Hello,

We survey quarries, landfills and farmland with our own field crews, and we need 200 fixed-wing mapping drones a year. Crews launch by hand and land on rough grass or gravel, often wet with dew. We don't fly in rain.

The aircraft must carry up to 180 g for 0.9 hours at about 13 m/s. It must run on the packs that we own: three 18650 cells in a triangular bundle 70 mm long, 10.8 V, 3,500 mAh, 13 A at peak, 150 g, with an XT30 plug. That allows an average draw of 40 W. With full payload it may weigh 800 g. It must climb away from the throw at 25 degrees and stand a 3 g pull-out. Span is at most 1 m. Taken apart without tools, it must fit a case of 500 x 400 x 250 mm inside.

We supply two units. The camera is 59 x 40.5 x 29.8 mm and 110 g, and looks down through a 35 mm opening. It has a 15-pin multi terminal, and an ISO 519 flash contact that must time each exposure against the satellite position. The autopilot module is 38.5 mm square and 22.3 mm high, with an 80-way stacking connector.

Whatever the autopilot commands, the motor must stay dead until someone has enabled it from outside the propeller's reach.

We pay for every repair. A propeller that touches the ground should normally fly again. A broken wing must be changed in the field without tools, and our workshop must be able to replace the motor, its controller and the steering drive with hand tools.

We aim at 900 euros per aircraft without camera, autopilot module and pack, and 90 euros for a spare wing.

I understand that you have mills, lathes, a laser cutter, nylon printers and a wire bender, and suppliers for foam and injection moulding, composites, castings, sheet metal and circuit boards.

Regards,
Head of flight operations

**Design reasoning**

**What the flight asks for**

1. **Mass and lift.** I estimate the mass at 662 g with the 110 g camera, so 732 g with 180 g on board. At 3 g that is 0.732 x 9.81 x 3 = 22 N. The wings outside the body have about four fifths of the area, so each carries 8.6 N. I design for 10 N a wing, acting 235 mm from the centre line.

2. **Energy.** The pack holds 10.8 x 3.5 = 37.8 Wh, and 0.9 h at 40 W takes 36 Wh. Little is left over, so drag and mass decide the layout.

**A shape that fits the case**

3. **Flying wing, not wing and tail.** With a chord of 190 mm and a tail of 15% of the wing's area, a usual tail volume of 0.5 needs an arm of 0.5 x 190 / 0.15 = 630 mm. That is longer than the case and would need another joint with controls through it. A swept wing with a reflexed section needs no tail. Two elevons give pitch and roll, and upturned tips are the only fins. Span is 900 mm, and the area is about 0.17 m².

4. **Propeller at the back.** A nose propeller would meet the ground first and take the place of the avionics. The pusher costs balance, so autopilot and battery sit in the nose and the camera just behind them. I estimate the balance point at station 146 (mm behind the nose) and the neutral point at 162 to 170.

5. **Foam shells.** Glass-fibre skins would need hand lay-up for every aircraft and crack on gravel. Moulded expanded polypropylene of 45 g/l dents and recovers, and 200 sets a year repay the moulds. This choice serves the price of both aircraft and spare wing.

**Wings that come off by hand**

6. **Spars.** Two 5 x 4 mm carbon tubes per wing slide 60 mm into 6 x 5.2 mm sleeves that cross the body. If the body's weight acts at its middle, the sleeves carry 10 N x 235 mm = 2,350 N mm. The lift acts at station 185, between sleeves at 153 and 205, so the rear one takes 62% of this. With a section modulus of 9.2 mm³ it sees 157 MPa, of some 500 that wrapped carbon tube bears. Beyond the tubes, 7 x 0.5 mm carbon strips in the upper and lower skins take over.

7. **Locks.** Two barbed nylon clips hold each wing and let go at a firm pull, about 16 N by estimate, so a hard landing can shed the wing. One screw changes a clip. A peg on the root stops a wing that is upside down.

**Steering across a joint that opens**

8. **Servos in the body.** A servo in each wing would need a plug at the root, and every spare wing would carry the price of a servo. I keep both 9 g servos in the body. A steel shaft ends in a flat blade, which enters a sprung acetal fork as the wing is plugged in.

9. **Elevon torque.** At 20 m/s the dynamic pressure is 245 Pa. Spread over 0.010 m² it gives 2.5 N at about 20 mm from the hinge, or 49 N mm. The fork's push, up to 23 N, may add 16 N mm of drag at the thrust collar. The servo gives 70 N mm lasting and 200 at stall. Arm and lever are both 9 mm long, so travel is ±20 degrees at both.

10. **The chain at stall.** At full travel the pushrod carries 200 / (9 x cos 20°) = 24 N; its 1.2 mm wire buckles at 68 N over 53 mm. The 2.9 mm torque rod sees 42 MPa in its full section and about 170 at its pin hole; soft 304 yields at 205. Play in bush, wire and clamp pin is 0.1 + 0.05 + 0.03 mm, which is 1.1 degrees at 9 mm.

11. **Hinge.** A foam hinge is too thin for the mould. Each elevon is therefore a separate moulding on a 3 mm carbon tube, which turns in two nylon eyes.

**A propeller that meets the ground**

12. **Motor.** A 25 degree climb at 732 g needs 3.0 N against weight and about 1 N against drag. At 11 m/s that is 44 W of thrust power. The motor gives 0.06 N m at 15,300 rpm, or 96 W, so the 152 mm propeller must reach 46%. Two 7 x 3 mm ball bearings carry the shaft.

13. **Ground contact.** The axis is 26 mm above the belly and a blade is 76 mm long, so an upright blade reaches 50 mm below the belly. An O-ring holds the propeller on a tapered spigot only 1.5 mm long, and the propeller tips off when a blade touches.

**Keeping hands and leads safe**

14. **Enable switch.** A latching switch sits in the nose's left flank, about 250 mm ahead of the propeller. Its contact opens a gate in the throttle line, so a released switch or a broken core cuts the motor whatever the autopilot sends. A switch left pressed while the pack is changed would leave only the autopilot to hold the motor. The carrier board therefore has a latch circuit, and the gate opens only with the latch set and the contact closed. Power-up clears the latch, and only a contact that has been open for 50 ms sets it, so the gate stays shut until the switch is released and pressed again. A dip in the board's supply clears it too; in flight that would cost the motor until landing, so the latch needs a reserve that outlasts dips but not a pack change, still to be worked out.

15. **Leads.** A printed guard in the tail and the well cover ahead of it separate levers and pushrods from the wiring. The motor controller snaps in below it, behind a cover with one screw. Its leads have slack loops, so its plugs are pulled in the hand. The camera's flash contact has its own lead to the payload board, which passes the pulse to the receiver.

**How the pieces are made**

- Shells, wings, underside panels, elevons, hatch and cradle: moulded foam, with drafted bay pockets. Seats that cross a joint are split between its two halves.
- Locks, keepers, ribs, clips, hinge eyes, rod plates, hatch hooks, seats, guard, service cover, shelf, motor cup and socket: printed PA12. These are many intricate shapes at 200 to 800 a year, so printing saves their moulds and serves the price.
- Levers: laser-cut brass, then drilled, reamed and tapped.
- Forks, bushes, collars, rod clamps, standoffs and propeller hub: turned.
- Shafts: stainless 420, forged flat at one end, hardened and ground. Torque rods and pushrods: bent stainless rod and wire. Stainless suits the dew.
- Tray and well cover: laser-cut plywood and ABS.
- Carrier, power and payload boards: FR4, from a circuit board supplier.
- Bought: carbon sections, edge tape, motor, controller, servos, propeller, antennas, switch, magnets, strap, plugs and small hardware.

**Order of assembly**

1. Join torque rod and its plate, pivot tube, eyes, bushes, fork and root rib to each elevon. Lay the group into the wing with its spar tubes in a jig, and bond on the panel, carbon strips, front lock and edge tape.
2. Build and centre each servo linkage on the bench.
3. Bond the tray into the belly. Add power board, lever guard, motor socket, sleeves and linkages, plug in the leads, and screw on the well cover.
4. Bond on deck and nose cap, then antenna seat and switch seat.
5. Fit avionics shelf, payload board and motor. Mate the controller's plugs below the tail, snap it in and close the cover.
6. Plug in the wings. Fit battery, cradle, camera, hatch and propeller.

For service, the controller comes out below. The motor follows aft after one more screw. With the wing off and the lever's set screw slack, a shaft draws out at the wing root. A servo lifts out through the hatch once its rod clamp is unclipped from the arm, its lead unplugged under the well cover and its hot-melt bead cut.

**Check against the brief**

| Target | Verdict |
|---|---|
| 180 g payload | Met for balance by estimate: it moves about 2 mm forward, 18 mm or more ahead of the neutral point; strength as under 3 g; another camera needs its own cradle |
| 800 g | Not shown yet: 732 g is an estimate, only 68 g under; the first aircraft is to be weighed |
| 0.9 h, 13 m/s, 40 W | To be tested; I estimate 34 W with the 110 g camera, and 37 W with 180 g if the motor's 25 W grow with weight |
| 25 degree climb | To be tested; full thrust draws about 12 A of the pack's 13, for seconds only |
| 3 g | Met in the spars at 157 MPa; the foam and its bonds are to be tested; missed for the wing locks until the limits of their release are worked out |
| Span 1 m | Met: 900 mm |
| Case | Met: longest piece 434 x about 300 mm with its tubes; wings and body stack to about 225 mm |
| Given pack, camera and module | Met by their seats; connector pins and the module's screw holes to be checked before ordering |
| Exposure timing | To be tested |
| Motor stays dead | To be tested; the gate in the throttle line opens only when the switch has been released and pressed after power-up |
| Propeller survives contact | To be tested |
| Hand launch | To be tested; the wings' finger grips lie only 49 mm outside the propeller's circle, so the autopilot must start the motor after the throw |
| Wet grass and gravel | To be tested; dew can enter by the air inlets and lens opening, so boards need lacquer, and cross pins and blackened screws must be of stainless steel, which the model lacks |
| Wing change without tools | Met by a pull of the hand while the rear clip is whole; missed if it breaks, as it is screwed to the body: clip and socket must change places |
| Workshop repairs | Met for motor, controller, shafts and servos; to be tested for levers and pushrods, which lie under the bonded deck; missed for forks and torque rods, which are bonded into the wing and change with it. Would a spare wing do for these, or should I work out screwed joints that free them from wing and elevon, which add mass and cost? |
| 900 and 90 euros | Not costed, to be done before release; foam moulding, printed fittings and servos in the body serve them |

Known weak spots:

- The small upturned tips damp yaw only lightly; the fin area needed is to be worked out.
- Print scatter may move the locks' release from 6 to 37 N. The aircraft weighs 7 N, so a weak pair could lose a wing in the throw or in flight: each wing must be pulled off a master body on a spring scale, and each body off a master wing, and clips changed until the pull is within limits that make any pair safe. These are still to be worked out, from the greatest outward pull on a wing in the throw and in flight.
- Steering has little torque to spare if the collar's drag lasts: 65 of 70 N mm. A low-friction washer must then go under the collar.
- A blocked elevon at stall presses on the foam over its torque rod with at least 200 / (2.9 x 24² / 2) = 0.24 MPa, which squeezes it by about a quarter, so a wider bearing must be added there; toward the groove's open side only glue would hold the rod. If it came loose in flight, the elevon would be lost, so a nylon plate of 20 x 13 mm bears on the rod and is bonded across the groove. At stall it takes 200 / 16 = 12.5 N, which its 222 mm² of glue spread to 0.06 MPa. The joint is still to be tested at stall torque. The two plates add 0.6 g at the back.
- The body is bonded shut, so a broken shell means a new body.

The model that follows has neither limits for the locks nor screwed joints for forks and torque rods, and it lacks the other changes that are called for above, such as the exchange of rear clip and socket. All but the screwed joints hold up its release. I also need your answer on forks and torque rods before the wing moulds are ordered.

design.py (build123d, millimetres) builds the pieces and their assembly, and ends with product, the parts list, where each made piece names the folder of its shop programs. Part 1 of 3:

FILE: design.py
import functools
import math
from bisect import bisect
from itertools import accumulate

from build123d import *


# The airframe's origin is the nose, on the chord plane. Plans list (x, station); a station is the distance behind the nose.
BELLY = 26  # chord plane above the ground
ROOT = 76  # wing joint from the centre line
TAIL = 273.5  # station of the body's rear face
DRAFT = 2  # on the walls of foam pockets
EPP, WALL = 45, 5  # grams a litre of the foam, and its least wall; wings and shoulders are solid

# Wing: reflexed section; rows of (x, leading edge, trailing edge, thickness)
CAMBER, REFLEX, EDGE = 0.2, 0.78, 3.1  # camber factor, chord share where the camber reverses, trailing edge thickness
SHOULDER, STRAKE = (50, 55.5, 290.5, 27), (72, 58, 290.5, 27)
INNER, OUTER = (94, 78, 295.3, 24.5), (378, 200.7, 355.7, 16)
BEND_X, BEND_R, CANT = 402, 35, 55  # the winglet turns up from here
# Winglet rows: (x of the leading edge, its station, x of the trailing edge, its station, thickness)
WINGLET = [(378, 200.7, 378, 355.7, 16), (387, 207, 387, 357.6, 15.7), (396, 214.2, 396, 359.5, 15.2), (405, 221.8, 405, 361.4, 14.4),
           (413.5, 229.3, 413.5, 363.2, 12.4), (421, 236.4, 421, 364.8, 10.2), (427.5, 243, 427.5, 366.2, 8.3), (433, 249, 433, 367.4, 7.1),
           (437.5, 254.6, 438.2, 368.5, 6.2), (441.3, 260.6, 443, 369.5, 5.5), (444.2, 267.5, 447, 370.4, 4.8), (446, 277, 450, 371, 3.2)]

# Pod: rows of (station, half width, height from the chord plane, fullness, lean of the sides)
NOSE = 38  # length of the nose's dome
HUMP = [(NOSE, 51.5, 28, 3.2, 0), (56, 52.2, 33, 3.2, 0.01), (75, 54, 37, 3.2, 0.06), (95, 55.5, 38, 3.2, 0.14), (112, 52.4, 37.5, 3.3, 0.16), (142, 42.6, 34.5, 3.5, 0.12),
        (179, 29.8, 29, 3.8, 0.1), (211, 20.1, 23.8, 3.3, 0.07), (240, 16.8, 19.5, 2.6, 0.03), (277, 14.7, 14.4, 2, 0)]  # fingers lift the hatch by the steep flanks at its rear
KEEL = [(NOSE, 51.5, 22.5, 4, 0), (56, 52.2, 25, 4.7, 0), (75, 58, BELLY, 5.2, 0), (105, 60, BELLY, 5.2, 0), (145, 57, BELLY, 4.8, 0), (175, 51, 25.6, 4, 0),
        (205, 39, 24.2, 3.4, 0), (240, 23, 20.3, 2.6, 0), (277, 14.7, 14.4, 2, 0)]
BLEND = {1: 4, -1: 6}  # radius between the wing and the hump (1) or the keel (-1)
HATCH_WALL, HATCH_ROOF, LEDGE = 6, 5.7, 6.2  # the hatch's foam at its rim and in its roof, and the height of the flat that it lies on
RAMP = [(63, 23), (82, LEDGE)]  # (station, height) of the ledge's ramp

# Seams of the body and the wings
CAP_END, CAP_R = 32.5, 46  # the nose cap's rear face is an arc, seen from the side
HATCH_PLAN = [(0, 51.6, 95), (41, 60.5, 36), (57.5, 87, 24), (51.5, 146, 250), (54, 196, 18), (38, 212, 18)]
HATCH_GAP, HATCH_BEVEL = 0.7, (26, 6)  # above that height the front wall leans back so many degrees, to let the hatch tilt
FRONT_LOCK = [(ROOT, 76), (92, 61.6), (102, 68.7), (ROOT, 93)]
REAR_LOCK = [(ROOT, 243.5), (ROOT, 261.5), (64.3, 277), (59.7, TAIL), (53, TAIL)]
BODY_PLAN = [(92, 0), FRONT_LOCK[1], FRONT_LOCK[0], REAR_LOCK[0], REAR_LOCK[4]]
WING_PLAN = [FRONT_LOCK[3], FRONT_LOCK[2], (460, 68.7), (460, 380), (100, 380), (100, 314.7), REAR_LOCK[2], REAR_LOCK[1]]
PAD_X, PADS, PROUD = 92, [(135, 193), (229, 261.5)], 0.3  # the root rib's two panels, and how far fittings stand above the foam
PANEL_PLAN = [(70, 146), (163, 146), (163, 277), (96, 260), (70, 260)]  # the panel under the spar tubes and the torque rod
SCOOP = [(125, 225), (152, 229), (125, 273)]  # finger grip on the wing: its deep corner, and where it runs out
TAPE_X, TAPE_W = (100, 376), 4
STRIP_X, STRIP_BACK, STRIP = 242, 32, (260, 7, 0.5)  # carbon spar caps: middle, distance behind the leading edge, size
NOSE_PAD_X, NOSE_HOLES = 20, (35.5, 44.5)
HATCH_LINES = [(0, 116, 171), (0, 183.5, 193), (9, 127, 158), (-9, 127, 158)]
MARK_D, MARK_DEEP, SEAM_W = 4.5, 0.3, 0.7  # the moulds' steam vents leave round marks, and their inserts fine seams
WING_MARKS = [(119, 128), (119, 213), (83, 203), (142, 182), (74.5, 278), (153, 303), (198, 264.5), (239, 211), (295, 206), (289, 262), (300, 292),
              (80, 128), (109, 228), (141, 235), (186, 224)]
ELEVON_MARKS = [(166, 273), (221.5, 301), (279, 300), (278, 332), (339, 329), (393, 354)]
DECK_MARKS = [(70, 110), (66, 120), (68, 150), (68, 196), (62, 221)]
WING_SEAMS = [((120, 96), (120, 119)), ((270.5, 276), (270.5, 289)), ((371.4, 240.5), (376.4, 279.6))]

# Wing joint
SPARS = (153, 205)  # stations of the carbon tubes
TUBE_D, TUBE_BORE, TUBE_X, TUBE_L = 5, 4, 16, 140
SLEEVE_D, SLEEVE_BORE, GLUE_GAP = 6, 5.2, 0.35  # tubes and sleeves float in their seats, and one jig holds their pitch while the glue sets
TUBE_SEAT, BOSS_D = TUBE_D + GLUE_GAP, 7.4
KEY_S, KEY_Z, KEY_D, KEY_L = 141, 5, 4, 5  # a peg above the chord plane stops a wing that is upside down
FRONT_LATCH, REAR_LATCH, SOCKET_L = 85, 257, 10  # stations of the lock clips, and the length of their sockets
BARB_X = 10.6  # from the root face to the crest of a prong's barb
PRONG = [(0, 1.7, 0.29), (13.5, 1.7), (13.5, 2.5), (11.2, 3.7), (BARB_X, 3.7), (9.95, 2.8)]  # the barb catches 0.75 deep; a wing's two locks let go at about 16 N
GUARD = [(BARB_X, 0.45), (0, 1.1, 0.29)]  # a finger between the prongs backs them when they are knocked; it ends at the barbs, so that their tips have room to close
PRONG_W, SOCKET_W, SOCKET_H, WEB_T = 6, 6.6, 5.9, 1.8
SHANK_L, SHANK_H, SHANK_PLAY, LOCK_SCREW = 6.5, 5.6, 0.3, (3.5, -4.3)  # the clip's screw: distance from the root face, and height of its seat
KEEPER_W, KEEPER_H, KEEPER_FLANGE = 9.6, 8.2, 15

# Elevon drive. u runs out along the hinge from the centre line, v forward from the hinge.
HINGE, SWEEP, THROW = 226, 14.5, 20
ELEVON_X, ELEVON_GAP, ELEVON_NOSE, ELEVON_OVER = (160.3, 398), 1.3, 4.6, 5
NOSE_GAP = 0.8  # a foam hinge is too thin for the mould, so the elevon is a piece of its own, on a carbon tube in two eyes
CRANK = 9  # servo arm and lever alike
SERVO_V, ROD_U, ARM_U, LEVER_U, LEVER_T = 53, 4, 6.8, 6.5, 3.42
SERVO_U, SERVO_H, SERVO_W, SERVO_ENDS = 13.2, 19.5, 11.8, (-6, 16.8)  # 9 g servo: case 22.8 x 11.8
LUG_U, LUG_T, LUG_OVER = 17, 1.6, 4.8
WIRE_D, WIRE_R, WIRE_AHEAD, WIRE_LEG = 1.2, 2.4, 15, 7.5  # pushrod
CLAMP_D, CLAMP_L, CLAMP_PIN, CLAMP_GROOVE = 4.8, 6.6, 3.8, 8.9  # rod clamp
CLAMP_THREAD, CLAMP_DRILL, CLAMP_CHAMFER, CLIP_D, CLIP_W = 4.2, 5, 0.2, 1.5, 0.5  # M2; the groove takes a DIN 6799 clip
BORE_D, BUSH_PLAY = 3, 0.1  # the bores of bushes, collars, levers and forks; shafts and torque rods are so much thinner
SHAFT_D, SHAFT_ROD, SHAFT_U, BLADE_L = BORE_D - BUSH_PLAY, 3.2, (5, 88.5), 7.4  # body shaft: steel rod whose end is forged to a blade, hardened and ground
BLADE_W, BLADE_T, NECK_U = 1.96 * SHAFT_ROD, 0.4 * SHAFT_ROD, SHAFT_U[1] - BLADE_L - 1.2 * SHAFT_ROD  # the blade's neck stays unground, as a shoulder
COLLAR_D, COLLAR_L, COLLAR_PLAY = 6, 2, 0.1  # a collar, bonded on against that shoulder, takes the push of the fork, up to 23 N, to a flat face in the rear lock
THRUST_U = NECK_U - COLLAR_L - COLLAR_PLAY
SHAFT_FLAT, GRUB_D, GRUB_L = 1.15, 2, 3  # the lever's M2 set screw bears on a flat so far under the axis; with it slack, the shaft draws out at the wing root
SNUG, ARM_HOLE, WIRE_HOLE = 0.03, 2, 1.25  # bush, clamp pin and wire leave the elevon 1.1 degrees of free play
CLAMP_PIN_D, PRINTED_BORE, CHAMFER = ARM_HOLE - SNUG, SHAFT_D + 0.3, 0.3
HUB_D, PIN_D, PIN_AT = 8, 1, 3  # hubs of lever and fork, and the cross pin from the torque rod's end
FORK_U, FORK_L, FORK_DEEP = 80, 16.2, 5.5
SLOT_W, SLOT_L, SLOT_MOUTH, SLOT_FLARE = 1.2, 12.5, 6.4, 60  # the jaws pinch the blade; the flared mouth picks it up with the elevon 40 degrees off level
TORQUE_U, TORQUE_R, TORQUE_LEG = (FORK_U + FORK_L - 5, 182), 8, 24  # wing rod, of drawn stainless steel
ROD_PLATE, ROD_PLATE_V = (20, 13, 1.2), -16  # it bears on the rod's bent end, across the open side of the groove
BUSH_D, BUSH_L, BUSH_U = 5, 10, (LEVER_U + LEVER_T + 0.2, FORK_U + FORK_L + 0.2, 154.7)
PIVOT_D, PIVOT_BORE, PIVOT_U, PIVOT_L = 3, 2, 186, 220  # the elevon's spar and hinge pin
EYE_U, EYE_D, EYE_BORE, EYE_W, EYE_TAB = (280, 396), 5.4, 3.3, 3, (12, 10.5, 16, 0.8, -4.8)  # hinge eyes; the tab's width, its two edges in v, its top and its underside

# Bay and all that lies in it
FLOOR, NOSE_FLOOR, TAIL_FLOOR, NOSE_ROOF = -18, -15, -5.9, 19
BULKHEAD, SHELF_T, BAY_END, WELL_U = 67.6, 1.2, 157.2, 12.5
BAY_PLAN = [(48.5, 115.5), (44.5, 120), (44.5, BAY_END)]
INLET, OUTLET = (55, 63.5, 50, 68), (24, 38, -15, -8)  # the cooling air enters under the strakes (x, stations) and leaves under the tail (u, v)
DUCT_PLAN, DUCT_Z = [(55, 61), (60, 61), (60, 68), (46, 85), (46, BULKHEAD), (49, BULKHEAD)], (-4, 1.5)  # from the inlet to the battery
TRAY_T, BOARD_T, SPACER_L, SPACER_THREAD, COVER_T = 1.5, 1.2, 11, 5, 1
STANDOFF_D, STANDOFF_L, STANDOFF_FLANGE = 4, 4.5, (6, 0.7)  # tapped M2, and bonded into the tray from below
TRAY_TOP, BOARD_Z = FLOOR + TRAY_T, FLOOR + STANDOFF_L
COVER_Z = BOARD_Z + BOARD_T + SPACER_L
CUBE_S, CUBE_W, CUBE_H, CUBE_PITCH, CARRIER_Z = 48, 38.5, 22.3, 32.5, -9.6  # autopilot module
CUBE_RECESS = 26  # round this recess its metal foot stands on the carrier, whose top has no copper there
STACK_WAYS, STACK_PITCH, STACK_H = 80, 0.5, 5  # its Hirose DF17(3.0)-80DS socket on the carrier's DF17(2.0)-80DP header
CARRIER, PAYLOAD = (84, 38), (19.5, 36)
SHELF_W, TONGUE_S, TONGUE_W, TAB_T = 42, 23, 30, 1.6  # the shelf is held by a tongue in the nose cap and a tab under a screw
BULKHEAD_HALF, GUARD_X, GUARD_END = 47, 26, 104.5  # the bulkhead bears on a step in the belly, and a wall keeps the pack off the payload board
PAYLOAD_AT, PAYLOAD_HOLES = (37.2, 89.3), [(-6.5, 14.8), (6.5, -5.2)]
POWER_S, POWER_L, POWER_HOLES = 178.5, 38, [(24, 15.5), (-24, 15.5), (0, -15.5)]
# Where leads meet the boards, in each board's own x and y
BATTERY_PAD, ESC_PAD, PAD_PITCH, SERVO_PLUG, ESC_PLUG, TRUNK_PLUG = (-3.5, 13), (-3.5, -3), 5.4, (14.3, -11.2), (6.5, -15.7), (8, 15.7)
FEED_PLUG, SIGNAL_PLUG, CAMERA_PLUG, SYNC_PLUG = (6, 2.5), (4, 14.3), (-5.5, 7.5), (2.5, -12)  # 5, 3, 4 and 2 ways: the feed's plug enters no other socket
HARNESS_PLUG, GNSS_PLUG, RADIO_AT, RADIO_PLUG, SWITCH_PLUG = (30.4, -15), (23.2, 15.2), (-30.3, 9), (-24.5, 13.5), (-36, -15.5)
CELL_D, PACK_R, PACK_L, PACK_PLAY = 18.4, 9.45, 70, 0.3  # three 18650 cells; the protection board lies under the sleeve, between two of them
PACK_HALF, PACK_H = CELL_D / 2 + PACK_R, 2 * PACK_R + CELL_D * 0.75 ** 0.5
PACK_X, PACK_S = GUARD_X - PACK_PLAY - PACK_L / 2, BULKHEAD + SHELF_T + PACK_PLAY + PACK_HALF
STRAP_W, STRAP_T = 20, 1.5
BALANCE_X, BALANCE = -19, (12.5, 7.5, 5.7)  # the pack's balance plug
CAMERA, CAMERA_S, LENS_D = (59, 40.5, 29.8), 128.5, 35
MULTI_AT, MULTI_PLUG, MULTI_TIP = (114, 7), (6, 5, 10), (5, 1.8, 6.85)  # station and height of its 15-pin multi terminal, in a micro USB shell; the plug's grip and tip
SYNC_AT, SYNC_GRIP, SYNC_TIP = (113.6, -4), (6, 7.5), (3.5, 4)  # the same for its ISO 519 flash socket, as diameters and lengths
CRADLE_TOP, CRADLE_PLAY, CABLE_WAY = 10.5, 0.3, (38, -4)  # x and roof of the cable ways
CRUSH_S, CRUSH_D, CRUSH = (123, 141), 3, 0.7  # the cradle's ribs are squeezed so much by the bay and by the camera
KEEP_X, KEEP_W, KEEP_GAP = 26.5, 6.6, 0.4  # two pads under the hatch keep the camera down
MAGNET_AT, MAGNET_D, MAGNET_T = (31, 196), 8, 1
HOOK_X, HOOK_S, HOOK_W, HOOK_TOP, HOOK_PLAY = 29, 62, 8, 27.5, 1
PLUG_T, XT30_W, MR30_W, PLUG_L, PLUG_DEEP, PLUG_SOCKET_L = 5.2, 10.2, 11.9, 6.5, 5, 11  # XT30 and MR30 connectors
PLUG_AT = (-27, 85.5, 23.5)  # the pack's plug stands on its leads above it, where fingers reach it

# Safety switch: flush in the nose's left flank
SWITCH_AT, SWITCH_D, SWITCH_L, BEZEL = (-46.9, 44, 2), 8, 15, (10, 1.2)  # the middle of its panel's face; an M8 x 0.75 barrel
BUTTON_D, BUTTON_H, BUTTON_TRAVEL = 5.5, 3.9, 1.5
DISH_D, DISH_DEEP, DISH_FLOOR, DISH_RIM = 12.4, 4.2, 1.5, 1  # its seat, which a fingertip enters

# Under the tail: the service cover, the speed controller, and the guard that shuts the levers off from all leads
SERVICE_PLAN, SERVICE_T, SERVICE_LAP = [(12.2, 203), (12.2, 239), (4.5, 255.5)], 1, 2.5
SERVICE_RIBS, SERVICE_RIB = (212, 224, 236), (23, 1.5, 2.8)  # stations and size of the ribs that carry a landing's knock to the rebate
SERVICE_SCREW, SERVICE_SEAT = 250.5, (-16.6, -15.2)  # its screw's station, and the heights between which that clamps
SHIELD_S, SHIELD_T, SHIELD_PLAY, WELL_ROOF = (204.5, 236), 1, 0.3, 12.3  # the lever guard's stations, wall and gaps
ESC_S, ESC, ESC_R = 216, (17, 22, 5.5), 2
ESC_Z = TAIL_FLOOR - PLUG_T - ESC[2]  # its underside
CATCH_W, CATCH_T, CATCH_BARB = 5, 1.4, 0.8  # two catches under the guard hold it, and let it go at a pull of about 5 N
SUPPLY_AT, PHASE_AT = (6, 210.5), (-5.2, 226.5)  # mouths of the speed controller's sockets

# Antennas on the nose
ANTENNA_S, ANTENNA_Z, ANTENNA_LEAN, SEAT_D, SEAT_Z, SEAT_T = 39.5, 31.3, 20, 21, 23, 2.2
WHIP_AT, FERRULE_D = (-19, 31.5), 3.2

# Tail. Heights along the motor's axis are measured aft from the body's rear face.
CUP_D, CUP_L, CUP_END, CUP_PLAY, SOCKET_D, TAIL_SCREW, TAIL_BOSS = 18.7, 26, 2, 0.5, 21.6, 256.5, 13.5
MOTOR_D, MOTOR_PCD, MOTOR_SHAFT = 23, 12, 3  # 1806 outrunner: four M2 on a 12 mm circle
PROP_HUB_Z, PROP_SCREW_Z, PROP_Z, PROP_PITCH, SPIGOT_D = 15.7, 21.5, 24, 102, 5.5
PROP_HUB = [(12.5, 3), (10, 5.3)]  # diameters and lengths
SPIGOT = (SPIGOT_D - 0.1, 4.4, 1.5)  # root, tip and length: it centres the propeller, and lets it tip off when a blade meets the ground
BLADE = [(3.5, 6.5, 3.6), (9, 7.5, 3), (17, 12.5, 2.3), (28, 17, 1.8), (42, 16.5, 1.4), (56, 13, 1.1), (67, 9, 0.8), (73, 5.4, 0.6), (76, 2, 0.4)]  # radius, chord, thickness

LOW = (Align.CENTER, Align.CENTER, Align.MIN)
HIGH = (Align.CENTER, Align.CENTER, Align.MAX)
SIDES = (1, -1)
COS, SIN = math.cos(math.radians(SWEEP)), math.sin(math.radians(SWEEP))


def foil(share, chord, thickness, edge=EDGE):
    """Heights of the lower and upper surface at that share of the chord."""
    half = 5 * thickness * (0.2969 * share ** 0.5 - 0.126 * share - 0.3516 * share ** 2 + 0.2843 * share ** 3 - 0.1036 * share ** 4) + edge / 2 * share
    middle = CAMBER * chord * share * (1 - share) * (REFLEX - share)
    return middle - half, middle + half


def wing_row(x):
    return [a + (b - a) * (x - INNER[0]) / (OUTER[0] - INNER[0]) for a, b in zip(INNER, OUTER)]


def wing_surface(x, station):
    _, front, rear, thickness = wing_row(x)
    return foil((station - front) / (rear - front), rear - front, thickness)


def winglet_rise(x):
    """Height and slope of the winglet's chord surface."""
    turned = math.asin(min(max(x - BEND_X, 0) / BEND_R, math.sin(math.radians(CANT))))
    return BEND_R * (1 - math.cos(turned)) + (x - BEND_X - BEND_R * math.sin(turned)) * math.tan(turned), turned


def aerofoil(x0, front, x1, rear, thickness, steps=14):
    """An upright section from the leading edge (x0, front) to the trailing edge (x1, rear)."""
    (z0, slope), (z1, _) = winglet_rise(abs(x0)), winglet_rise(abs(x1))
    nose, tail, stretch = Vector(x0, -front, z0), Vector(x1, -rear, z1), 1 / math.cos(slope)
    points = []
    for k in range(-steps, steps + 1):
        share = 1 - math.cos(k * math.pi / 2 / steps)
        points.append(nose + (tail - nose) * share + Vector(0, 0, foil(share, rear - front, thickness * stretch, EDGE * stretch)[k > 0]))
    return Wire([Edge.make_spline(points, parameters=list(range(len(points)))), Edge.make_line(points[-1], points[0])])


def ruled_wing(rows, grow=0):
    return Solid.make_loft([aerofoil(x, front - grow, x, rear, thickness + 2.4 * grow) for x, front, rear, thickness in rows], ruled=True)


def ruled_room(rows, wall, steps=12):
    """What lies a wall's thickness inside the wing, clear of both edges."""
    wires = []
    for x, front, rear, thickness in rows:
        shares = [0.035 + 0.825 * (k / steps) ** 1.6 for k in range(steps + 1)]
        lower, upper = [Edge.make_spline([Vector(x, -front - u * (rear - front), foil(u, rear - front, thickness)[up] + wall * (1 - 2 * up)) for u in shares], parameters=list(range(steps + 1))) for up in (0, 1)]
        wires.append(Wire([lower, Edge.make_line(lower @ 1, upper @ 1), upper, Edge.make_line(upper @ 0, lower @ 0)]))
    return Solid.make_loft(wires, ruled=True)


@functools.cache
def wing_skin():
    return ruled_wing([SHOULDER, STRAKE, INNER, OUTER]).fuse(Solid.make_loft([aerofoil(*row) for row in WINGLET]))


CENTRE = [(side * x, *rest) for side in (-1, 1) for x, *rest in (SHOULDER, STRAKE, INNER)[::side]]


def arch(station, half, rise, power, lean, foot=0, steps=24):
    """A spline from side to side over the chord plane (under it, if rise is negative), starting at the height foot."""
    turns = [k * math.pi / 400 for k in range(401)]
    lifts = [math.sin(t) ** (2 / power) if 0 < k < 400 else 0 for k, t in enumerate(turns)]
    fine = [Vector(half * (1 - lean * r) * math.copysign(abs(math.cos(t)) ** (2 / power), math.cos(t)), -station, foot + (rise - foot) * r) for t, r in zip(turns, lifts)]
    run = [0, *accumulate((b - a).length for a, b in zip(fine, fine[1:]))]
    spots = [(bisect(run, s := run[-1] * k / steps) - 1, s) for k in range(1, steps)]
    points = [fine[0], *(fine[i] + (fine[i + 1] - fine[i]) * ((s - run[i]) / (run[i + 1] - run[i])) for i, s in spots), fine[-1]]
    ways = [Vector(-half * lean, 0, way * rise).normalized() * (run[-1] / steps) for way in (1, -1)]
    return Edge.make_spline(points, ways, parameters=list(range(steps + 1)), scale=False)


def domed(row, stations):
    """Rows of the nose's elliptical dome, which ends at the given row."""
    return [(s, row[1] * (f := math.sqrt(1 - (1 - s / NOSE) ** 2)), row[2] * f, *row[3:]) for s in stations]


def even(rows, count=26):
    """Rows at even stations, on curves through the given ones that never overshoot."""
    rates = [[(v - u) / (b[0] - a[0]) for u, v in zip(a, b)] for a, b in zip(rows, rows[1:])]
    slopes = [rates[0], *([2 * p * q / (p + q) if p * q > 0 else 0 for p, q in zip(a, b)] for a, b in zip(rates, rates[1:])), rates[-1]]
    out = []
    for i in range(count):
        s = rows[0][0] + (rows[-1][0] - rows[0][0]) * i / (count - 1)
        k = min(bisect([r[0] for r in rows], s), len(rows) - 1) - 1
        h = rows[k + 1][0] - rows[k][0]
        t = (s - rows[k][0]) / h
        out.append([(1 + 2 * t) * (1 - t) ** 2 * a + t * (1 - t) ** 2 * h * p + t * t * (3 - 2 * t) * b + t * t * (t - 1) * h * q for a, b, p, q in zip(rows[k], rows[k + 1], slopes[k], slopes[k + 1])])
    return out


@functools.cache
def pod(side, wall=0):
    """The hump (side 1) or the keel (side -1), less a wall. It starts a little past the chord plane."""
    rows = HUMP if side > 0 else KEEL
    edges = [arch(s, half - wall, side * (rise - wall), power, lean, -side * 0.5) for s, half, rise, power, lean in even(domed(rows[0], (20, 29)) + rows)]
    return Solid.make_loft([Wire([e, Edge.make_line(e @ 1, e @ 0)]) for e in edges])


@functools.cache
def nose_dome():
    stations = [NOSE * (1 - math.cos(math.radians(a))) for a in range(3, 90, 7)]
    return Solid.make_loft([Wire([arch(*top), arch(s, half, -rise, power, lean)]) for top, (s, half, rise, power, lean) in zip(domed(HUMP[0], stations), domed(KEEL[0], stations))])


def outline(plane, points, radius=0):
    """A polygon through (x, y) or (x, y, corner radius) of the plane."""
    with BuildSketch(plane) as sketch:
        Polygon(*[p[:2] for p in points], align=None)
        for x, y, r in [(*p, radius)[:3] for p in points]:
            if r:
                fillet(sketch.vertices().sort_by_distance((x, y, 0))[0], r)
    return sketch.sketch


def plan(points, z=0, radius=0):
    """A level outline through (x, station) or (x, station, corner radius)."""
    return outline(Plane.XY.offset(z), [(p[0], -p[1], *p[2:]) for p in points], radius)


def both(points):
    """The right half of an outline, and its mirror image."""
    return points + [(-p[0], *p[1:]) for p in reversed(points) if p[0]]


def sided(points, side):
    return [(side * x, *rest) for x, *rest in points]


def box_plan(x0, x1, front, rear):
    return [(x0, front), (x1, front), (x1, rear), (x0, rear)]


def hinge_plan(points, side=1):
    """(x, station) of points given as (u, v)."""
    return [(side * (u * COS + v * SIN), HINGE + u * SIN - v * COS) for u, v in points]


def prism(points, z0, z1, radius=0):
    return Solid.extrude(plan(points, z0, radius).face(), (0, 0, z1 - z0))


def drafted(rim, depth, draft):
    """A prism that narrows from its rim to its floor, which lies that much higher."""
    floor = rim.offset_2d(-abs(depth) * math.tan(math.radians(draft)), Kind.INTERSECTION)
    return Solid.make_loft([rim, floor.moved(Location((0, 0, depth)))], ruled=True)


def pocket(points, mouth, floor, radius=0, draft=DRAFT):
    return drafted(plan(points, mouth, radius).wire(), floor - mouth, draft)


def on_hinge(side, u=0, v=0, z=0):
    """A place whose x runs out along the hinge and whose y points forward; on the left it lies upside down."""
    return Pos(0, -HINGE, z) * Rot(0, 0 if side > 0 else 180, 0) * Rot(0, 0, -SWEEP) * Pos(u, v, 0)


def along_hinge(side, u, v=0, z=0):
    """A place whose z runs out along the hinge."""
    return on_hinge(side, u, v, z) * Rot(0, 90, 0)


def across_hinge(u):
    """The plane square to the right hinge: x forward, y up."""
    return Plane(on_hinge(1, u) * Plane.YZ.location)


def hinge_rod(side, diameter, u0, u1):
    return Solid.make_cylinder(diameter / 2, u1 - u0, Plane(along_hinge(side, u0)))


def span_rod(diameter, station, x0, x1):
    return Solid.make_cylinder(diameter / 2, x1 - x0, Plane((x0, -station, 0), z_dir=(1, 0, 0)))


def tail_rod(diameter, front, rear):
    return Solid.make_cylinder(diameter / 2, rear - front, Plane((0, -front, 0), z_dir=(0, -1, 0)))


def upright_rod(diameter, x, station, z0, z1):
    return Solid.make_cylinder(diameter / 2, z1 - z0, Plane((x, -station, z0)))


def lead_in(place, diameter):
    """The chamfer at the mouth of a bore that runs along the place's z."""
    return Solid.make_cone(diameter / 2 + CHAMFER + 0.1, diameter / 2 - 0.1, CHAMFER + 0.2, Plane(place).offset(-0.1))


def slot_section(diameter, u):
    """A groove on the hinge line: round above, open below."""
    return outline(across_hinge(u), both([(diameter / 2, -9, 0), (diameter / 2, diameter / 2, diameter / 2 - 0.05)]))


def mould_marks(skin, marks, seams=()):
    """Round marks and fine seams, sunk a little into the top of a skin."""
    with BuildSketch(Plane.XY.offset(0.5)) as sketch:
        with Locations(*[(x, -station) for x, station in marks]):
            Circle(MARK_D / 2)
        for (x0, front), (x1, rear) in seams:
            SlotCenterPoint(((x0 + x1) / 2, -(front + rear) / 2), (x1, -rear), SEAM_W)
    return Compound([Solid.extrude(face, (0, 0, 20)) for face in sketch.sketch.faces()]).cut(skin.moved(Location((0, 0, -MARK_DEEP))))


def bent_path(length, radius, leg):
    """Along x for the length, then round a corner toward -y."""
    return Wire([Edge.make_line((0, 0), (length - radius, 0)), Edge.make_tangent_arc((length - radius, 0), (1, 0), (length, -radius)), Edge.make_line((length, -radius), (length, -leg))])


def handed(piece):
    """The left-hand twin of a right-hand piece."""
    with BuildPart() as twin:
        mirror(piece, about=Plane.YZ)
    return twin.part


# ---------------------------------------------------------------- centre body


def cap_room():
    return span_rod(2 * CAP_R, CAP_END - CAP_R, -60, 60)


def crease(edge):
    """An edge where the pod meets the wing: off the chord plane, and neither a section nor an end."""
    size = edge.bounding_box().size
    return abs((edge @ 0.5).Z) > 0.1 and size.X > 0.01 and size.Y > 3


@functools.cache
def body_half(side):
    """The solid body above (side 1) or below (side -1) the chord plane, behind the nose cap."""
    with BuildPart() as half:
        add([pod(side), ruled_wing(CENTRE)])
        add(prism(box_plan(-BODY_PLAN[0][0], BODY_PLAN[0][0], 0, TAIL), 0, side * 50), mode=Mode.INTERSECT)
        fillet([edge for edge in half.edges() if crease(edge)], BLEND[side])
        add(prism(both(BODY_PLAN), 0, side * 50), mode=Mode.INTERSECT)
        add(cap_room(), mode=Mode.SUBTRACT)
    return half.part


@functools.cache
def hatch_seat():
    """What lies under the hatch: the hump less the hatch's wall, on a flat ledge that ramps up at the front."""
    ledge = outline(Plane.YZ.offset(-120), [(20, -40), (20, RAMP[0][1]), *[(-station, z) for station, z in RAMP], (-320, LEDGE), (-320, -40)])
    return pod(1, HATCH_WALL).fuse(Solid.extrude(ledge.face(), (240, 0, 0)))


def hatch_prism(gap=0):
    return Solid.extrude(Face(plan(both(HATCH_PLAN), 1).wire().offset_2d(gap) if gap else plan(both(HATCH_PLAN), 1).wire()), (0, 0, 49))


def skin_deep(tool, depth, side=1):
    """The part of a tool that reaches no deeper than this into the hump (side 1) or the keel (side -1)."""
    return tool.cut(pod(side).moved(Location((0, 0, -side * depth))))


def bearing_block(side):
    """The rear lock's hidden root: a boss that carries the shaft, on a web."""
    boss = hinge_rod(side, 6.6, 62, 74).fuse(hinge_rod(side, 8.8, 73, 82), prism(hinge_plan([(64, 0), (76, 0), (76, -12), (70, -12), (64, -9)], side), -1.2, 1.2))
    return boss & prism(box_plan(0, side * ROOT, 200, 300), -9, 9)


def switch_section(diameter, depth):
    """An oval round the switch's axis and the chord plane, that deep behind the nose's flank."""
    x, station, z = SWITCH_AT
    with BuildSketch(Plane.YZ.offset(x - DISH_DEEP + depth)) as sketch:
        SlotCenterPoint((-station, z / 2), (-station, z), diameter)
    return sketch.sketch


def shell_seats():
    """Seats that lie half in the belly and half in the deck."""
    seats = [span_rod(SLEEVE_D + GLUE_GAP, station, -ROOT - 1, ROOT + 1) for station in SPARS]
    seats += [tail_rod(18, HINGE, TAIL - CUP_L), tail_rod(SOCKET_D, TAIL - CUP_L - 1.5, TAIL + 1), prism(box_plan(-14, 14, 250, 260), -0.8, 0.8)]
    seats += [Solid.extrude(switch_section(diameter, DISH_DEEP + DISH_FLOOR).face(), (length, 0, 0)) for diameter, length in ((DISH_D + 2 * DISH_RIM, -8), (DISH_D - 0.2, 4))]
    for side in SIDES:
        seats += [hinge_rod(side, BUSH_D, 10, BUSH_U[0] + BUSH_L), hinge_rod(side, SHAFT_D + 1.4, 20, 64), bearing_block(side), prism(sided(DUCT_PLAN, side), *DUCT_Z),
                  *[prism(box_plan(side * (ROOT - x0), side * (ROOT - x1), FRONT_LATCH - width / 2, FRONT_LATCH + width / 2), -KEEPER_H / 2, KEEPER_H / 2)
                    for x0, x1, width in ((15, -1, KEEPER_W), (SOCKET_L / 2 + 1, SOCKET_L / 2 - 1, KEEPER_FLANGE))]]
    return seats


def servo_plan(side):
    front, rear, bottom = SERVO_V + SERVO_ENDS[1], SERVO_V + SERVO_ENDS[0], SERVO_U + SERVO_H
    return hinge_plan([(10, rear), (LUG_U, rear), (LUG_U, rear - LUG_OVER), (LUG_U + LUG_T, rear - LUG_OVER), (LUG_U + LUG_T, rear), (bottom, rear), (bottom, front),
                       (LUG_U + LUG_T, front), (LUG_U + LUG_T, front + LUG_OVER + 3), (10, front + LUG_OVER + 3)], side)


def well_plan(front, rear, u=WELL_U):
    """The tapering well between the servos, from one station to another."""
    return both([((u + (HINGE - station) * SIN) / COS, station) for station in (front, rear)])


def board_screws():
    """(x, station) of the screws of the payload board and of the power board."""
    return [(PAYLOAD_AT[0] + x, PAYLOAD_AT[1] - y) for x, y in PAYLOAD_HOLES], [(x, POWER_S - y) for x, y in POWER_HOLES]


def belly_pockets():
    """All that the belly's core forms, from above."""
    rooms = [pocket(both([(48.5, BULKHEAD + SHELF_T)] + BAY_PLAN), 0, FLOOR, 2), pocket(box_plan(-43, 43, 15, 75), 0, NOSE_FLOOR),
             pocket(well_plan(150, SERVICE_PLAN[0][1] + 3), 0, FLOOR), prism(well_plan(SHIELD_S[0] + 1, SHIELD_S[1]), TAIL_FLOOR, 0),
             prism(box_plan(-9.5, 9.5, HINGE, TAIL - CUP_L - 1.5), TAIL_FLOOR, 0), prism(box_plan(-BULKHEAD_HALF - 0.4, BULKHEAD_HALF + 0.4, BULKHEAD, 75), NOSE_FLOOR, 0),
             prism(box_plan(-STRAP_W / 2 - 1, STRAP_W / 2 + 1, *[PACK_S - way * (PACK_HALF + STRAP_T + 0.4) for way in SIDES]), FLOOR - STRAP_T - 0.3, NOSE_FLOOR + 1)]
    rooms += [upright_rod(STANDOFF_FLANGE[0] + 0.8, x, station, FLOOR - 1, FLOOR + 1) for x, station in sum(board_screws(), [])]
    for side in SIDES:
        rooms += [prism(servo_plan(side), -SERVO_W / 2, 0), prism(hinge_plan(box_plan(10, 32, 37, 48), side), -4.5, 0)]  # the servo, and its lead
        rooms += [prism(hinge_plan(box_plan(10, OUTLET[0] + 3, *OUTLET[2:]), side), TAIL_FLOOR, 0)]  # the cooling air's way to the outlet
    return rooms + shell_seats()


def service_prism(grow, top):
    """The service opening's outline, grown, from a height down through the keel."""
    return Solid.extrude(Face(plan(both(SERVICE_PLAN), top, 2).wire().offset_2d(grow) if grow else plan(both(SERVICE_PLAN), top, 2).wire()), (0, 0, -30))


@functools.cache
def belly_outside():
    """The belly as its cavity forms it, with the lens opening, the air vents."""
    with BuildPart() as outside:
        add(body_half(-1))
        with Locations((0, -CAMERA_S, FLOOR)):
            Cylinder(LENS_D / 2, 10, align=HIGH, mode=Mode.SUBTRACT)
        with Locations((0, -CAMERA_S, FLOOR - WALL)):
            Cone(LENS_D / 2 + 4, LENS_D / 2 - 0.5, 4.5, align=HIGH, mode=Mode.SUBTRACT)
        add(skin_deep(service_prism(SERVICE_LAP + 0.4, -10), SERVICE_T, -1), mode=Mode.SUBTRACT)
        add(service_prism(0, TAIL_FLOOR), mode=Mode.SUBTRACT)
        for side in SIDES:
            add([prism(sided(box_plan(*INLET), side), -BELLY, 0, 2), prism(hinge_plan(box_plan(*OUTLET), side), -BELLY, 0)], mode=Mode.SUBTRACT)
    return outside.part


def make_belly():
    with BuildPart() as belly:
        add(belly_outside())
        for room in belly_pockets():
            add(room, mode=Mode.SUBTRACT)
    return belly.part


def make_service_cover():
    """It lies flush with the keel: a hook over the bay's floor holds its front, one screw its rear."""
    front, (head, seat), (span, width, height) = SERVICE_PLAN[0][1], SERVICE_SEAT, SERVICE_RIB
    hook = [(front + 1.6, -30), (front + 1.6, FLOOR + 1.2, 1), (front - 3, FLOOR + 1.2), (front - 3, FLOOR + 0.4), (front - 2, FLOOR), (front + 0.3, FLOOR), (front + 0.3, -30)]
    with BuildPart() as cover:
        add(skin_deep(service_prism(SERVICE_LAP, -10), SERVICE_T, -1))
        for station in SERVICE_RIBS:
            add(skin_deep(prism(box_plan(-span / 2, span / 2, station - width / 2, station + width / 2), -30, -10), SERVICE_T + height, -1))
        extrude(outline(Plane.YZ, [(-station, *rest) for station, *rest in hook]), amount=5, both=True)
        add(upright_rod(7.2, 0, SERVICE_SCREW, -30, seat))
        add(pod(-1), mode=Mode.INTERSECT)
        add([upright_rod(4.9, 0, SERVICE_SCREW, -30, head), upright_rod(2.6, 0, SERVICE_SCREW, -30, 0)], mode=Mode.SUBTRACT)
    return cover.part


def make_lever_guard():
    """A tray across the well, from the rear sleeve to a wall behind the levers. All leads stay under it, and a key reaches each lever's set screw through its floor.
    Two catches reach under the speed controller's round edges; each stands at the back of a socket, and so stops the controller lengthwise."""
    front, rear = SHIELD_S
    floor = TAIL_FLOOR + SHIELD_T
    flank, tip = ESC[0] / 2, ESC[0] / 2 - CATCH_BARB
    seat = ESC_Z + (2 - 2 ** 0.5) * ESC_R - CATCH_BARB  # the barb's face lies at 45 degrees against the edge
    catch = [(flank - 0.5, TAIL_FLOOR), (flank, TAIL_FLOOR - 0.5), (flank, seat + flank - tip), (tip, seat), (tip, seat - 0.3), (flank, seat - 1), (flank + CATCH_T, seat - 1),
             (flank + CATCH_T, TAIL_FLOOR - 0.5), (flank + CATCH_T + 0.5, TAIL_FLOOR)]
    with BuildPart() as guard:
        extrude(plan(well_plan(front, rear), TAIL_FLOOR), amount=-SLEEVE_D / 2 - SHIELD_PLAY - TAIL_FLOOR, dir=(0, 0, 1))
        extrude(plan(well_plan(front + SHIELD_T, rear - SHIELD_T, WELL_U - SHIELD_T), floor), amount=WELL_ROOF, dir=(0, 0, 1), mode=Mode.SUBTRACT)
        extrude(plan(well_plan(rear - SHIELD_T, rear, WELL_U - 2 * SHIELD_PLAY), floor), amount=WELL_ROOF - SHIELD_PLAY - floor, dir=(0, 0, 1))
        with Locations(*[on_hinge(side, LEVER_U + LEVER_T / 2, 0, floor).position for side in SIDES]):
            Cylinder(GRUB_D / 2 + 0.2, SHIELD_T, align=HIGH, mode=Mode.SUBTRACT)
        for side, back in ((1, SUPPLY_AT[1] + PLUG_SOCKET_L), (-1, PHASE_AT[1] - PLUG_SOCKET_L)):
            extrude(outline(Plane.XZ.offset(back + side * SHIELD_PLAY), sided(catch, side)), amount=CATCH_W, dir=(0, -side, 0))
    return guard.part


def make_switch_seat():
    """A dish that is bonded into the nose's flank; the button stays under its rim."""
    x, station, z = SWITCH_AT
    with BuildPart() as seat:
        extrude(switch_section(DISH_D + 2 * DISH_RIM, 0), amount=DISH_DEEP + DISH_FLOOR)
        chamfer(seat.edges().group_by(Axis.X)[-1], CHAMFER)
        with Locations(Plane((x - DISH_DEEP, -station, z), z_dir=(-1, 0, 0))):
            CounterBoreHole(SWITCH_D / 2 + 0.15, DISH_D / 2, DISH_DEEP)
    return seat.part


def deck_pockets():
    """All that the deck's core forms, from below."""
    nose_bay = Solid.extrude(outline(Plane.XZ.offset(15), both([(43, -1), (42.6, 11, 5), (34, NOSE_ROOF, 5)])).face(), (0, 15 - BULKHEAD - 1, 0))
    key_ways = [prism(box_plan(side * (ROOT - KEY_L - 1), side * (ROOT + 1), KEY_S - KEY_D / 2 - 0.5, KEY_S + KEY_D / 2 + 0.5), 0, KEY_Z + KEY_D / 2 + 0.5) for side in SIDES]
    return [nose_bay, pocket(well_plan(205, SHIELD_S[1] + 2 * SHIELD_PLAY), 0, WELL_ROOF), upright_rod(6, 0, TAIL_SCREW, 0, TAIL_BOSS), *key_ways] + shell_seats()


@functools.cache
def deck_outside():
    """The deck as its cavity forms it: the hatch's seat, and all that opens upward."""
    with BuildPart() as deck:
        add(body_half(1))
        add(mould_marks(ruled_wing(CENTRE), both(DECK_MARKS)), mode=Mode.SUBTRACT)
        add(hatch_prism(HATCH_GAP).cut(hatch_seat()), mode=Mode.SUBTRACT)
        extrude(plan(both([(44, BULKHEAD), (48.5, 74.5)] + BAY_PLAN), -0.5, 2), amount=45, mode=Mode.SUBTRACT)
        extrude(plan(well_plan(150, HATCH_PLAN[-1][1] + HATCH_GAP)), amount=40, mode=Mode.SUBTRACT)
        extrude(plan(box_plan(-15, 15, 58, 75), 0, 3), amount=40, mode=Mode.SUBTRACT)  # window over the autopilot
        for side in SIDES:
            extrude(plan(servo_plan(side)), amount=40, mode=Mode.SUBTRACT)
            extrude(plan(box_plan(side * (HOOK_X - 5), side * (HOOK_X + 5), HOOK_S - 1.5, 75), 0, 1), amount=40, mode=Mode.SUBTRACT)
            add(upright_rod(MAGNET_D, side * MAGNET_AT[0], MAGNET_AT[1], LEDGE - MAGNET_T, LEDGE + 1), mode=Mode.SUBTRACT)
            add(skin_deep(prism(box_plan(side * NOSE_PAD_X - 4.5, side * NOSE_PAD_X + 4.5, 31.5, 49), 20, 40, 1), 0.5), mode=Mode.SUBTRACT)
            add([upright_rod(2, side * NOSE_PAD_X, station, 0, 40) for station in NOSE_HOLES], mode=Mode.SUBTRACT)  # static vents
        add([upright_rod(SEAT_D, 0, ANTENNA_S, SEAT_Z, 40), upright_rod(SEAT_D - 4, 0, ANTENNA_S, 0, 40)], mode=Mode.SUBTRACT)
        add([upright_rod(FERRULE_D + 0.1, *WHIP_AT, 0, 40), upright_rod(4.8, 0, TAIL_SCREW, 0, 40)], mode=Mode.SUBTRACT)
    return deck.part


def make_deck():
    with BuildPart() as deck:
        add(deck_outside())
        for room in deck_pockets():
            add(room, mode=Mode.SUBTRACT)
    return deck.part


def cap_pockets():
    """Room for the avionics, a slot for the shelf's tongue, and a hollow that lets the cap crush."""
    front = CUBE_S - CUBE_W / 2 - 1
    room = outline(Plane.XZ.offset(front), both([(42.6, NOSE_FLOOR - 0.2, 1), (42.6, 8, 5), (32, NOSE_ROOF - 2, 5)]))
    hollow = [outline(Plane.XZ.offset(station), box_plan(-x, x, low, high), 5).wire() for station, x, low, high in ((front, 38, NOSE_FLOOR + SHELF_T + WALL, 15), (11, 25, -7, 9))]
    slot = prism(box_plan(-TONGUE_W / 2 - 0.2, TONGUE_W / 2 + 0.2, TONGUE_S, front + 1), NOSE_FLOOR - 0.2, NOSE_FLOOR + SHELF_T)
    return [Solid.extrude(room.face(), (0, -10, 0)), Solid.make_loft(hollow, ruled=True), slot]


def make_nose_cap():
    with BuildPart() as cap:
        add(nose_dome())
        add(cap_room(), mode=Mode.INTERSECT)
        add(cap_pockets(), mode=Mode.SUBTRACT)
    return cap.part


def hatch_pockets():
    """The hatch is cored out inside its rim, and has seats for the magnets and the hooks."""
    inside = pod(1, WALL).moved(Location((0, 0, WALL - HATCH_ROOF))).fuse(ruled_wing(CENTRE).moved(Location((0, 0, -HATCH_ROOF))))
    rooms = [inside & prism(both([(38, 73), (47.5, 79.5), (47.5, 114), (46, 119), (46, 187), (23, 188), (12, 206)]), LEDGE - 1, 50, 2)]
    for side in SIDES:
        rooms += [upright_rod(MAGNET_D, side * MAGNET_AT[0], MAGNET_AT[1], LEDGE - 1, LEDGE + MAGNET_T),
                  prism(box_plan(side * HOOK_X - HOOK_W / 2, side * HOOK_X + HOOK_W / 2, HOOK_S, HOOK_S + 8), LEDGE, HOOK_TOP)]
    return rooms


def hatch_pads():
    """They hang from the roof to just above the camera."""
    return [pocket(box_plan(side * KEEP_X - KEEP_W / 2, side * KEEP_X + KEEP_W / 2, CAMERA_S - 11, CAMERA_S + 11), 34, TRAY_TOP + CAMERA[2] + KEEP_GAP, 2) & pod(1, 2) for side in SIDES]

@functools.cache
def hatch_top():
    """The body inside the hatch's outline, with its bevelled front, its pad and its lines."""
    foot, lean = HATCH_BEVEL
    with BuildPart() as top:
        add(body_half(1))
        add(hatch_prism(), mode=Mode.INTERSECT)
        add(prism(box_plan(-60, 60, 40, HOOK_S + 4), foot, 45).cut(Solid.extrude(plan(both(HATCH_PLAN), foot).face(), Vector(0, -math.tan(math.radians(lean)), 1) * 20)), mode=Mode.SUBTRACT)
        add(skin_deep(prism(box_plan(-19.5, 19.5, 80, 103.5), 20, 50, 1.5), 0.6), mode=Mode.SUBTRACT)
        for x, front, rear in HATCH_LINES:
            add(skin_deep(prism(box_plan(x - 0.8, x + 0.8, front, rear), 15, 50, 0.7), 0.7), mode=Mode.SUBTRACT)
    return top.part


def make_hatch():
    with BuildPart() as hatch:
        add(hatch_top())
        add(hatch_seat(), mode=Mode.SUBTRACT)
        for room in hatch_pockets():
            add(room, mode=Mode.SUBTRACT)
        add(hatch_pads())
    return hatch.part


def make_hatch_hook():
    drop = NOSE_ROOF - HOOK_PLAY - HOOK_TOP
    with BuildPart() as hook:
        profile = [(0, 0), (-8, 0), (-8, -1.4), (-1.6, -1.4, 0.8), (-1.6, drop - 1.4, 1), (4.5, drop - 1.4), (4.5, drop - 0.6), (3.3, drop), (0, drop, 0.5)]
        extrude(outline(Plane.YZ, profile), amount=HOOK_W / 2, both=True)
    return hook.part


def make_cradle():
    front, rear = CAMERA_S - CAMERA[1] / 2, CAMERA_S + CAMERA[1] / 2
    with BuildPart() as cradle:
        bay, grip = BAY_PLAN[1][0], CAMERA[0] / 2
        extrude(plan(box_plan(CRADLE_PLAY - bay, bay - CRADLE_PLAY, front, BAY_END - 0.2), TRAY_TOP, 3), amount=CRADLE_TOP - TRAY_TOP)
        extrude(plan(box_plan(-grip - CRADLE_PLAY, grip + CRADLE_PLAY, 100, rear), TRAY_TOP, 3), amount=40, mode=Mode.SUBTRACT)
        with BuildSketch(Plane.XY.offset(TRAY_TOP)):  # crush ribs
            with Locations(*[(side * x, -station) for x in (grip - CRUSH + CRUSH_D / 2, bay + CRUSH - CRUSH_D / 2) for station in CRUSH_S for side in SIDES]):
                Circle(CRUSH_D / 2)
        extrude(amount=CRADLE_TOP - TRAY_TOP)
        extrude(plan(box_plan(0, 50, 100, front + 9), TRAY_TOP), amount=40, mode=Mode.SUBTRACT)  # room for the camera's plug
        extrude(plan(box_plan(-50, 50, rear - 4, 170), SLEEVE_D / 2), amount=-30, mode=Mode.SUBTRACT)  # it bridges the front sleeve
        extrude(plan(box_plan(-50, -CABLE_WAY[0], 100, front + 9), TRAY_TOP), amount=40, mode=Mode.SUBTRACT)  # room for the power lead's slack
        for side in SIDES:  # cable ways
            extrude(plan(box_plan(side * CABLE_WAY[0], side * 50, 100, 170), CABLE_WAY[1]), amount=-30, mode=Mode.SUBTRACT)
    return cradle.part


def tray_sketch():
    """The floor of the bay: it carries battery, camera and two boards."""
    with BuildSketch() as sketch:
        add(plan(both([(47.4, PACK_S - PACK_HALF + 0.4), (47.4, 105), (42, 114), (42, 150), (29.8, 156), (18.8, 198.5)]), 0, 2))
        with Locations((0, -CAMERA_S)):
            Circle(LENS_D / 2, mode=Mode.SUBTRACT)
        with Locations((0, -(PACK_S + PACK_HALF + STRAP_T / 2))):
            RectangleRounded(STRAP_W + 2, STRAP_T + 0.7, 0.5, mode=Mode.SUBTRACT)
        with Locations((-27, -PACK_S), (0, -PACK_S)):
            RectangleRounded(22, 12, 3, mode=Mode.SUBTRACT)
        with Locations(*[(side * 30, -CAMERA_S) for side in SIDES]):
            RectangleRounded(14, 28, 4, mode=Mode.SUBTRACT)
        with Locations((0, -POWER_S + 7)):
            RectangleRounded(28, 34, 4, mode=Mode.SUBTRACT)
        with Locations(*[(x, -station) for x, station in sum(board_screws(), [])]):
            Circle(STANDOFF_D / 2 + 0.1, mode=Mode.SUBTRACT)
    return sketch.sketch


def make_tray():
    with BuildPart() as tray:
        extrude(tray_sketch(), amount=TRAY_T)
    return tray.part


def make_standoff():
    with BuildPart() as standoff:
        Cylinder(STANDOFF_D / 2, STANDOFF_L, align=LOW)
        chamfer(standoff.edges().group_by(Axis.Z)[-1], CLAMP_CHAMFER)
        Cylinder(STANDOFF_FLANGE[0] / 2, STANDOFF_FLANGE[1], align=HIGH)
        Cylinder(1, 3 * STANDOFF_L, mode=Mode.SUBTRACT)
    return standoff.part


def cover_sketch():
    """Its rear is narrow enough to be drawn forward between the servo arms."""
    edge, slot = WELL_U - 1, 4.5
    with BuildSketch() as sketch:
        side = hinge_plan([(edge, SERVO_V + 9.4), (slot, SERVO_V + 9.4), (slot, SERVO_V - 7)])
        front, rear = well_plan(BAY_END + 0.6, SPARS[1] - SLEEVE_D / 2 - 0.4, edge)[:2]
        add(plan(both([front, *side, (rear[0], side[-1][1] + 3), rear]), 0, 1))
        with Locations(*[(x, -station) for x, station in board_screws()[1]]):
            Circle(1.15, mode=Mode.SUBTRACT)
    return sketch.sketch


def make_well_cover():
    with BuildPart() as cover:
        extrude(cover_sketch(), amount=COVER_T)
    return cover.part


def make_shelf():
    """The white bulkhead, with the autopilot's floor ahead of it. It slides in from the bay like a drawer; the origin is under the module's middle."""
    rear, posts, foot = CUBE_S - BULKHEAD, CARRIER_Z - NOSE_FLOOR, BOARD_Z + 0.5 - NOSE_FLOOR
    (x, station), _ = board_screws()[0]
    with BuildPart() as shelf:
        with BuildSketch():  # floor and tongue
            Polygon(*both([(SHELF_W / 2, rear), (SHELF_W / 2, CARRIER[1] / 2 + 1), (TONGUE_W / 2, CARRIER[1] / 2 + 1), (TONGUE_W / 2, CUBE_S - TONGUE_S - 1.5), (TONGUE_W / 2 - 1.5, CUBE_S - TONGUE_S)]), align=None)
            RectangleRounded(24, 30, 4, mode=Mode.SUBTRACT)
        extrude(amount=SHELF_T)
        with BuildSketch(Plane.XZ.offset(-rear)):  # its wings pass over the tray's standoffs
            ear = -0.5 - NOSE_FLOOR
            add(outline(Plane.XY, both([(SHELF_W / 2, 0, 0), (SHELF_W / 2, foot, 0), (BULKHEAD_HALF, foot, 0), (BULKHEAD_HALF, ear, 1), (CARRIER[0] / 2, ear, 0), (CARRIER[0] / 2, 31, 9)])))
            with Locations((30, 16)):  # way for the harness
                RectangleRounded(16, 13, 3, mode=Mode.SUBTRACT)
        extrude(amount=SHELF_T)
        with Locations((0, rear, 0)):  # way for the battery's strap
            Box(STRAP_W + 2, 2 * SHELF_T + 0.4, 15, align=LOW, mode=Mode.SUBTRACT)
        with BuildSketch(Plane.XY.offset(foot)):  # the wall at the pack's end, and a rib that carries its blow out to the belly
            corner = [(GUARD_X, BULKHEAD), (BULKHEAD_HALF - 1, BULKHEAD), (BULKHEAD_HALF - 1, BULKHEAD + 3.2), (GUARD_X + SHELF_T, BULKHEAD + 3.2), (GUARD_X + SHELF_T, GUARD_END), (GUARD_X, GUARD_END)]
            Polygon(*[(a, CUBE_S - b) for a, b in reversed(corner)], align=None)
        extrude(amount=7.5)
        with BuildSketch(Plane.XY.offset(BOARD_Z + BOARD_T - NOSE_FLOOR)):  # a tab under the payload board's front screw
            with Locations((x, CUBE_S - station)):
                Circle(2.7)
                Rectangle(5.4, station - BULKHEAD, align=(Align.CENTER, Align.MIN))
                Circle(1.25, mode=Mode.SUBTRACT)
        extrude(amount=TAB_T)
        with GridLocations(CUBE_PITCH, CUBE_PITCH, 2, 2):
            Cylinder(3.5, posts, align=LOW)
            Cylinder(2.6, 2.8, align=LOW, mode=Mode.SUBTRACT)
            Cylinder(1.45, posts, align=LOW, mode=Mode.SUBTRACT)
    return shelf.part


def make_antenna_seat():
    """Its origin is on the antenna's axis, in the slanted face."""
    slope = Plane(Rot(-ANTENNA_LEAN, 0, 0))
    with BuildPart() as seat:
        with Locations((0, 0, SEAT_Z - ANTENNA_Z)):
            Cylinder(SEAT_D / 2, 14, align=LOW)
        chamfer(seat.edges().group_by(Axis.Z)[0], CHAMFER)
        split(bisect_by=slope, keep=Keep.BOTTOM)
        add(upright_rod(SEAT_D - 4, 0, 0, -12, 8).split(slope.offset(-SEAT_T), Keep.BOTTOM), mode=Mode.SUBTRACT)
        with BuildSketch(slope):  # SMA bulkhead, 1/4-36
            Circle(3.35)
        extrude(amount=-3, mode=Mode.SUBTRACT)
    return seat.part


def make_motor_socket():
    """Bonded into the tail; z points aft and y up."""
    with BuildPart() as socket:
        Cylinder(SOCKET_D / 2, CUP_L + 1.5, align=HIGH)
        with Locations((0, 0, 255 - TAIL)):
            Box(28, 1.6, 10)
        with BuildSketch(Plane.XZ):
            with Locations((0, TAIL_SCREW - TAIL)):
                Circle(3)
        extrude(amount=-TAIL_BOSS)
        with BuildSketch(Plane.XZ.offset(-SERVICE_SEAT[1])):  # boss for the service cover's screw
            with Locations((0, SERVICE_SCREW - TAIL)):
                Circle(2.8)
        extrude(amount=-7)
        with Locations((0, SERVICE_SEAT[1], SERVICE_SCREW - TAIL)):
            Cylinder(0.85, 7, rotation=(-90, 0, 0), align=LOW, mode=Mode.SUBTRACT)
        with Locations((0, -CUP_PLAY / 2, 0)):  # the bore lies low, so that the screw draws the cup up onto the axis
            Cylinder((CUP_D + CUP_PLAY) / 2, CUP_L, align=HIGH, mode=Mode.SUBTRACT)
            Cone(CUP_D / 2, (CUP_D + CUP_PLAY) / 2 + CHAMFER, CUP_PLAY / 2 + CHAMFER, align=HIGH, mode=Mode.SUBTRACT)
        Cylinder(7.5, CUP_L + 2, align=HIGH, mode=Mode.SUBTRACT)
        with Locations((CUP_D / 2, 0, 0)):  # the cup's key
            Box(4, 2 + 2 * CUP_PLAY, 6, align=HIGH, mode=Mode.SUBTRACT)
        with BuildSketch(Plane.XZ):
            with Locations((0, TAIL_SCREW - TAIL)):
                Circle(1.25)
        extrude(amount=-TAIL_BOSS, mode=Mode.SUBTRACT)
    return socket.part


def make_motor_cup():
    with BuildPart() as cup:
        Cylinder(CUP_D / 2, CUP_L, align=HIGH)
        chamfer(cup.edges().group_by(Axis.Z)[0], 0.4)
        with Locations((0, 0, -CUP_END)):
            Cylinder(CUP_D / 2 - 1.2, CUP_L, align=HIGH, mode=Mode.SUBTRACT)
        with Locations((0, 6, TAIL_SCREW - TAIL)):
            Box(4.4, 6, 7)
        with Locations((CUP_D / 2, 0, 0)):
            Box(2.2, 2, 5.5, align=HIGH)
        with Locations((0, -CUP_D / 2, 0)):  # the phase wires are laid in through this slit, with their plug on
            Box(4, CUP_D - 3, CUP_L, align=HIGH, mode=Mode.SUBTRACT)
        with BuildSketch():
            Circle(2.8)
            with PolarLocations(MOTOR_PCD / 2, 4, 45):
                Circle(1.15)
        extrude(amount=-CUP_END, mode=Mode.SUBTRACT)
        with BuildSketch(Plane.XZ):
            with Locations((0, TAIL_SCREW - TAIL)):
                Circle(0.85)
        extrude(amount=-CUP_D, mode=Mode.SUBTRACT)
    return cup.part


# ---------------------------------------------------------------- wings


def fitting_skin(grow=PROUD):
    return ruled_wing([SHOULDER, STRAKE, INNER, OUTER], grow)


@functools.cache
def lock_tenon():
    """The wing's front corner, which the front lock is pushed over."""
    return fitting_skin(-1.1) & prism([(ROOT + 2, 76), (92, 63.4), (108, 75), (ROOT + 2, 100)], -30, 30)


def lock_boss(front):
    """The block round the front clip's shank, from a station back."""
    return prism(box_plan(ROOT, ROOT + SHANK_L + 1.2, front, FRONT_LATCH + PRONG_W / 2 + 1.2), -20, SHANK_H / 2 + 1.4)


def strip_place(side, up):
    """Where a spar cap lies in the top (up 1) of a wing, or in its underside (up -1); its z points out of the foam."""
    def point(x, shift=0):
        station = wing_row(x)[1] + STRIP_BACK + shift
        return Vector(side * x, -station, wing_surface(x, station)[up > 0])
    run = point(STRIP_X + 50) - point(STRIP_X - 50)
    normal = run.cross(point(STRIP_X, -2) - point(STRIP_X, 2)) * side * up
    return Plane(point(STRIP_X), x_dir=run, z_dir=normal).offset(-STRIP[2] - 0.3).location


def elevon_cutout():
    x0, x1 = ELEVON_X[0] - ELEVON_GAP, ELEVON_X[1] + ELEVON_GAP
    front = HINGE - (ELEVON_NOSE + NOSE_GAP) / COS
    return prism([(x0, front + x0 * SIN / COS), (x1, front + x1 * SIN / COS), (x1, 390), (x0, 390)], -30, 30, 1)


def eye_tab(underside):
    """A T that lies ahead of the hinge."""
    width, rear, front, top, _ = EYE_TAB
    return Solid.extrude(outline(Plane.XY.offset(underside), both([(EYE_W / 2, 2), (EYE_W / 2, rear), (width / 2, rear), (width / 2, front)])).face(), (0, 0, top - underside))


def wing_seats():
    """Seats that lie half in the wing and half in its underside panel."""
    return [*[span_rod(TUBE_SEAT, station, 70, TUBE_X + TUBE_L) for station in SPARS], span_rod(BOSS_D, SPARS[1], 70, ROOT + 8), prism(box_plan(70, ROOT + WEB_T, 190, 232), -4, 4),
            hinge_rod(1, HUB_D + 1, 90, BUSH_U[1]), hinge_rod(1, BUSH_D, 90, BUSH_U[1] + BUSH_L), hinge_rod(1, SHAFT_D + 1.4, 90, 160), hinge_rod(1, BUSH_D, BUSH_U[2], 170)]
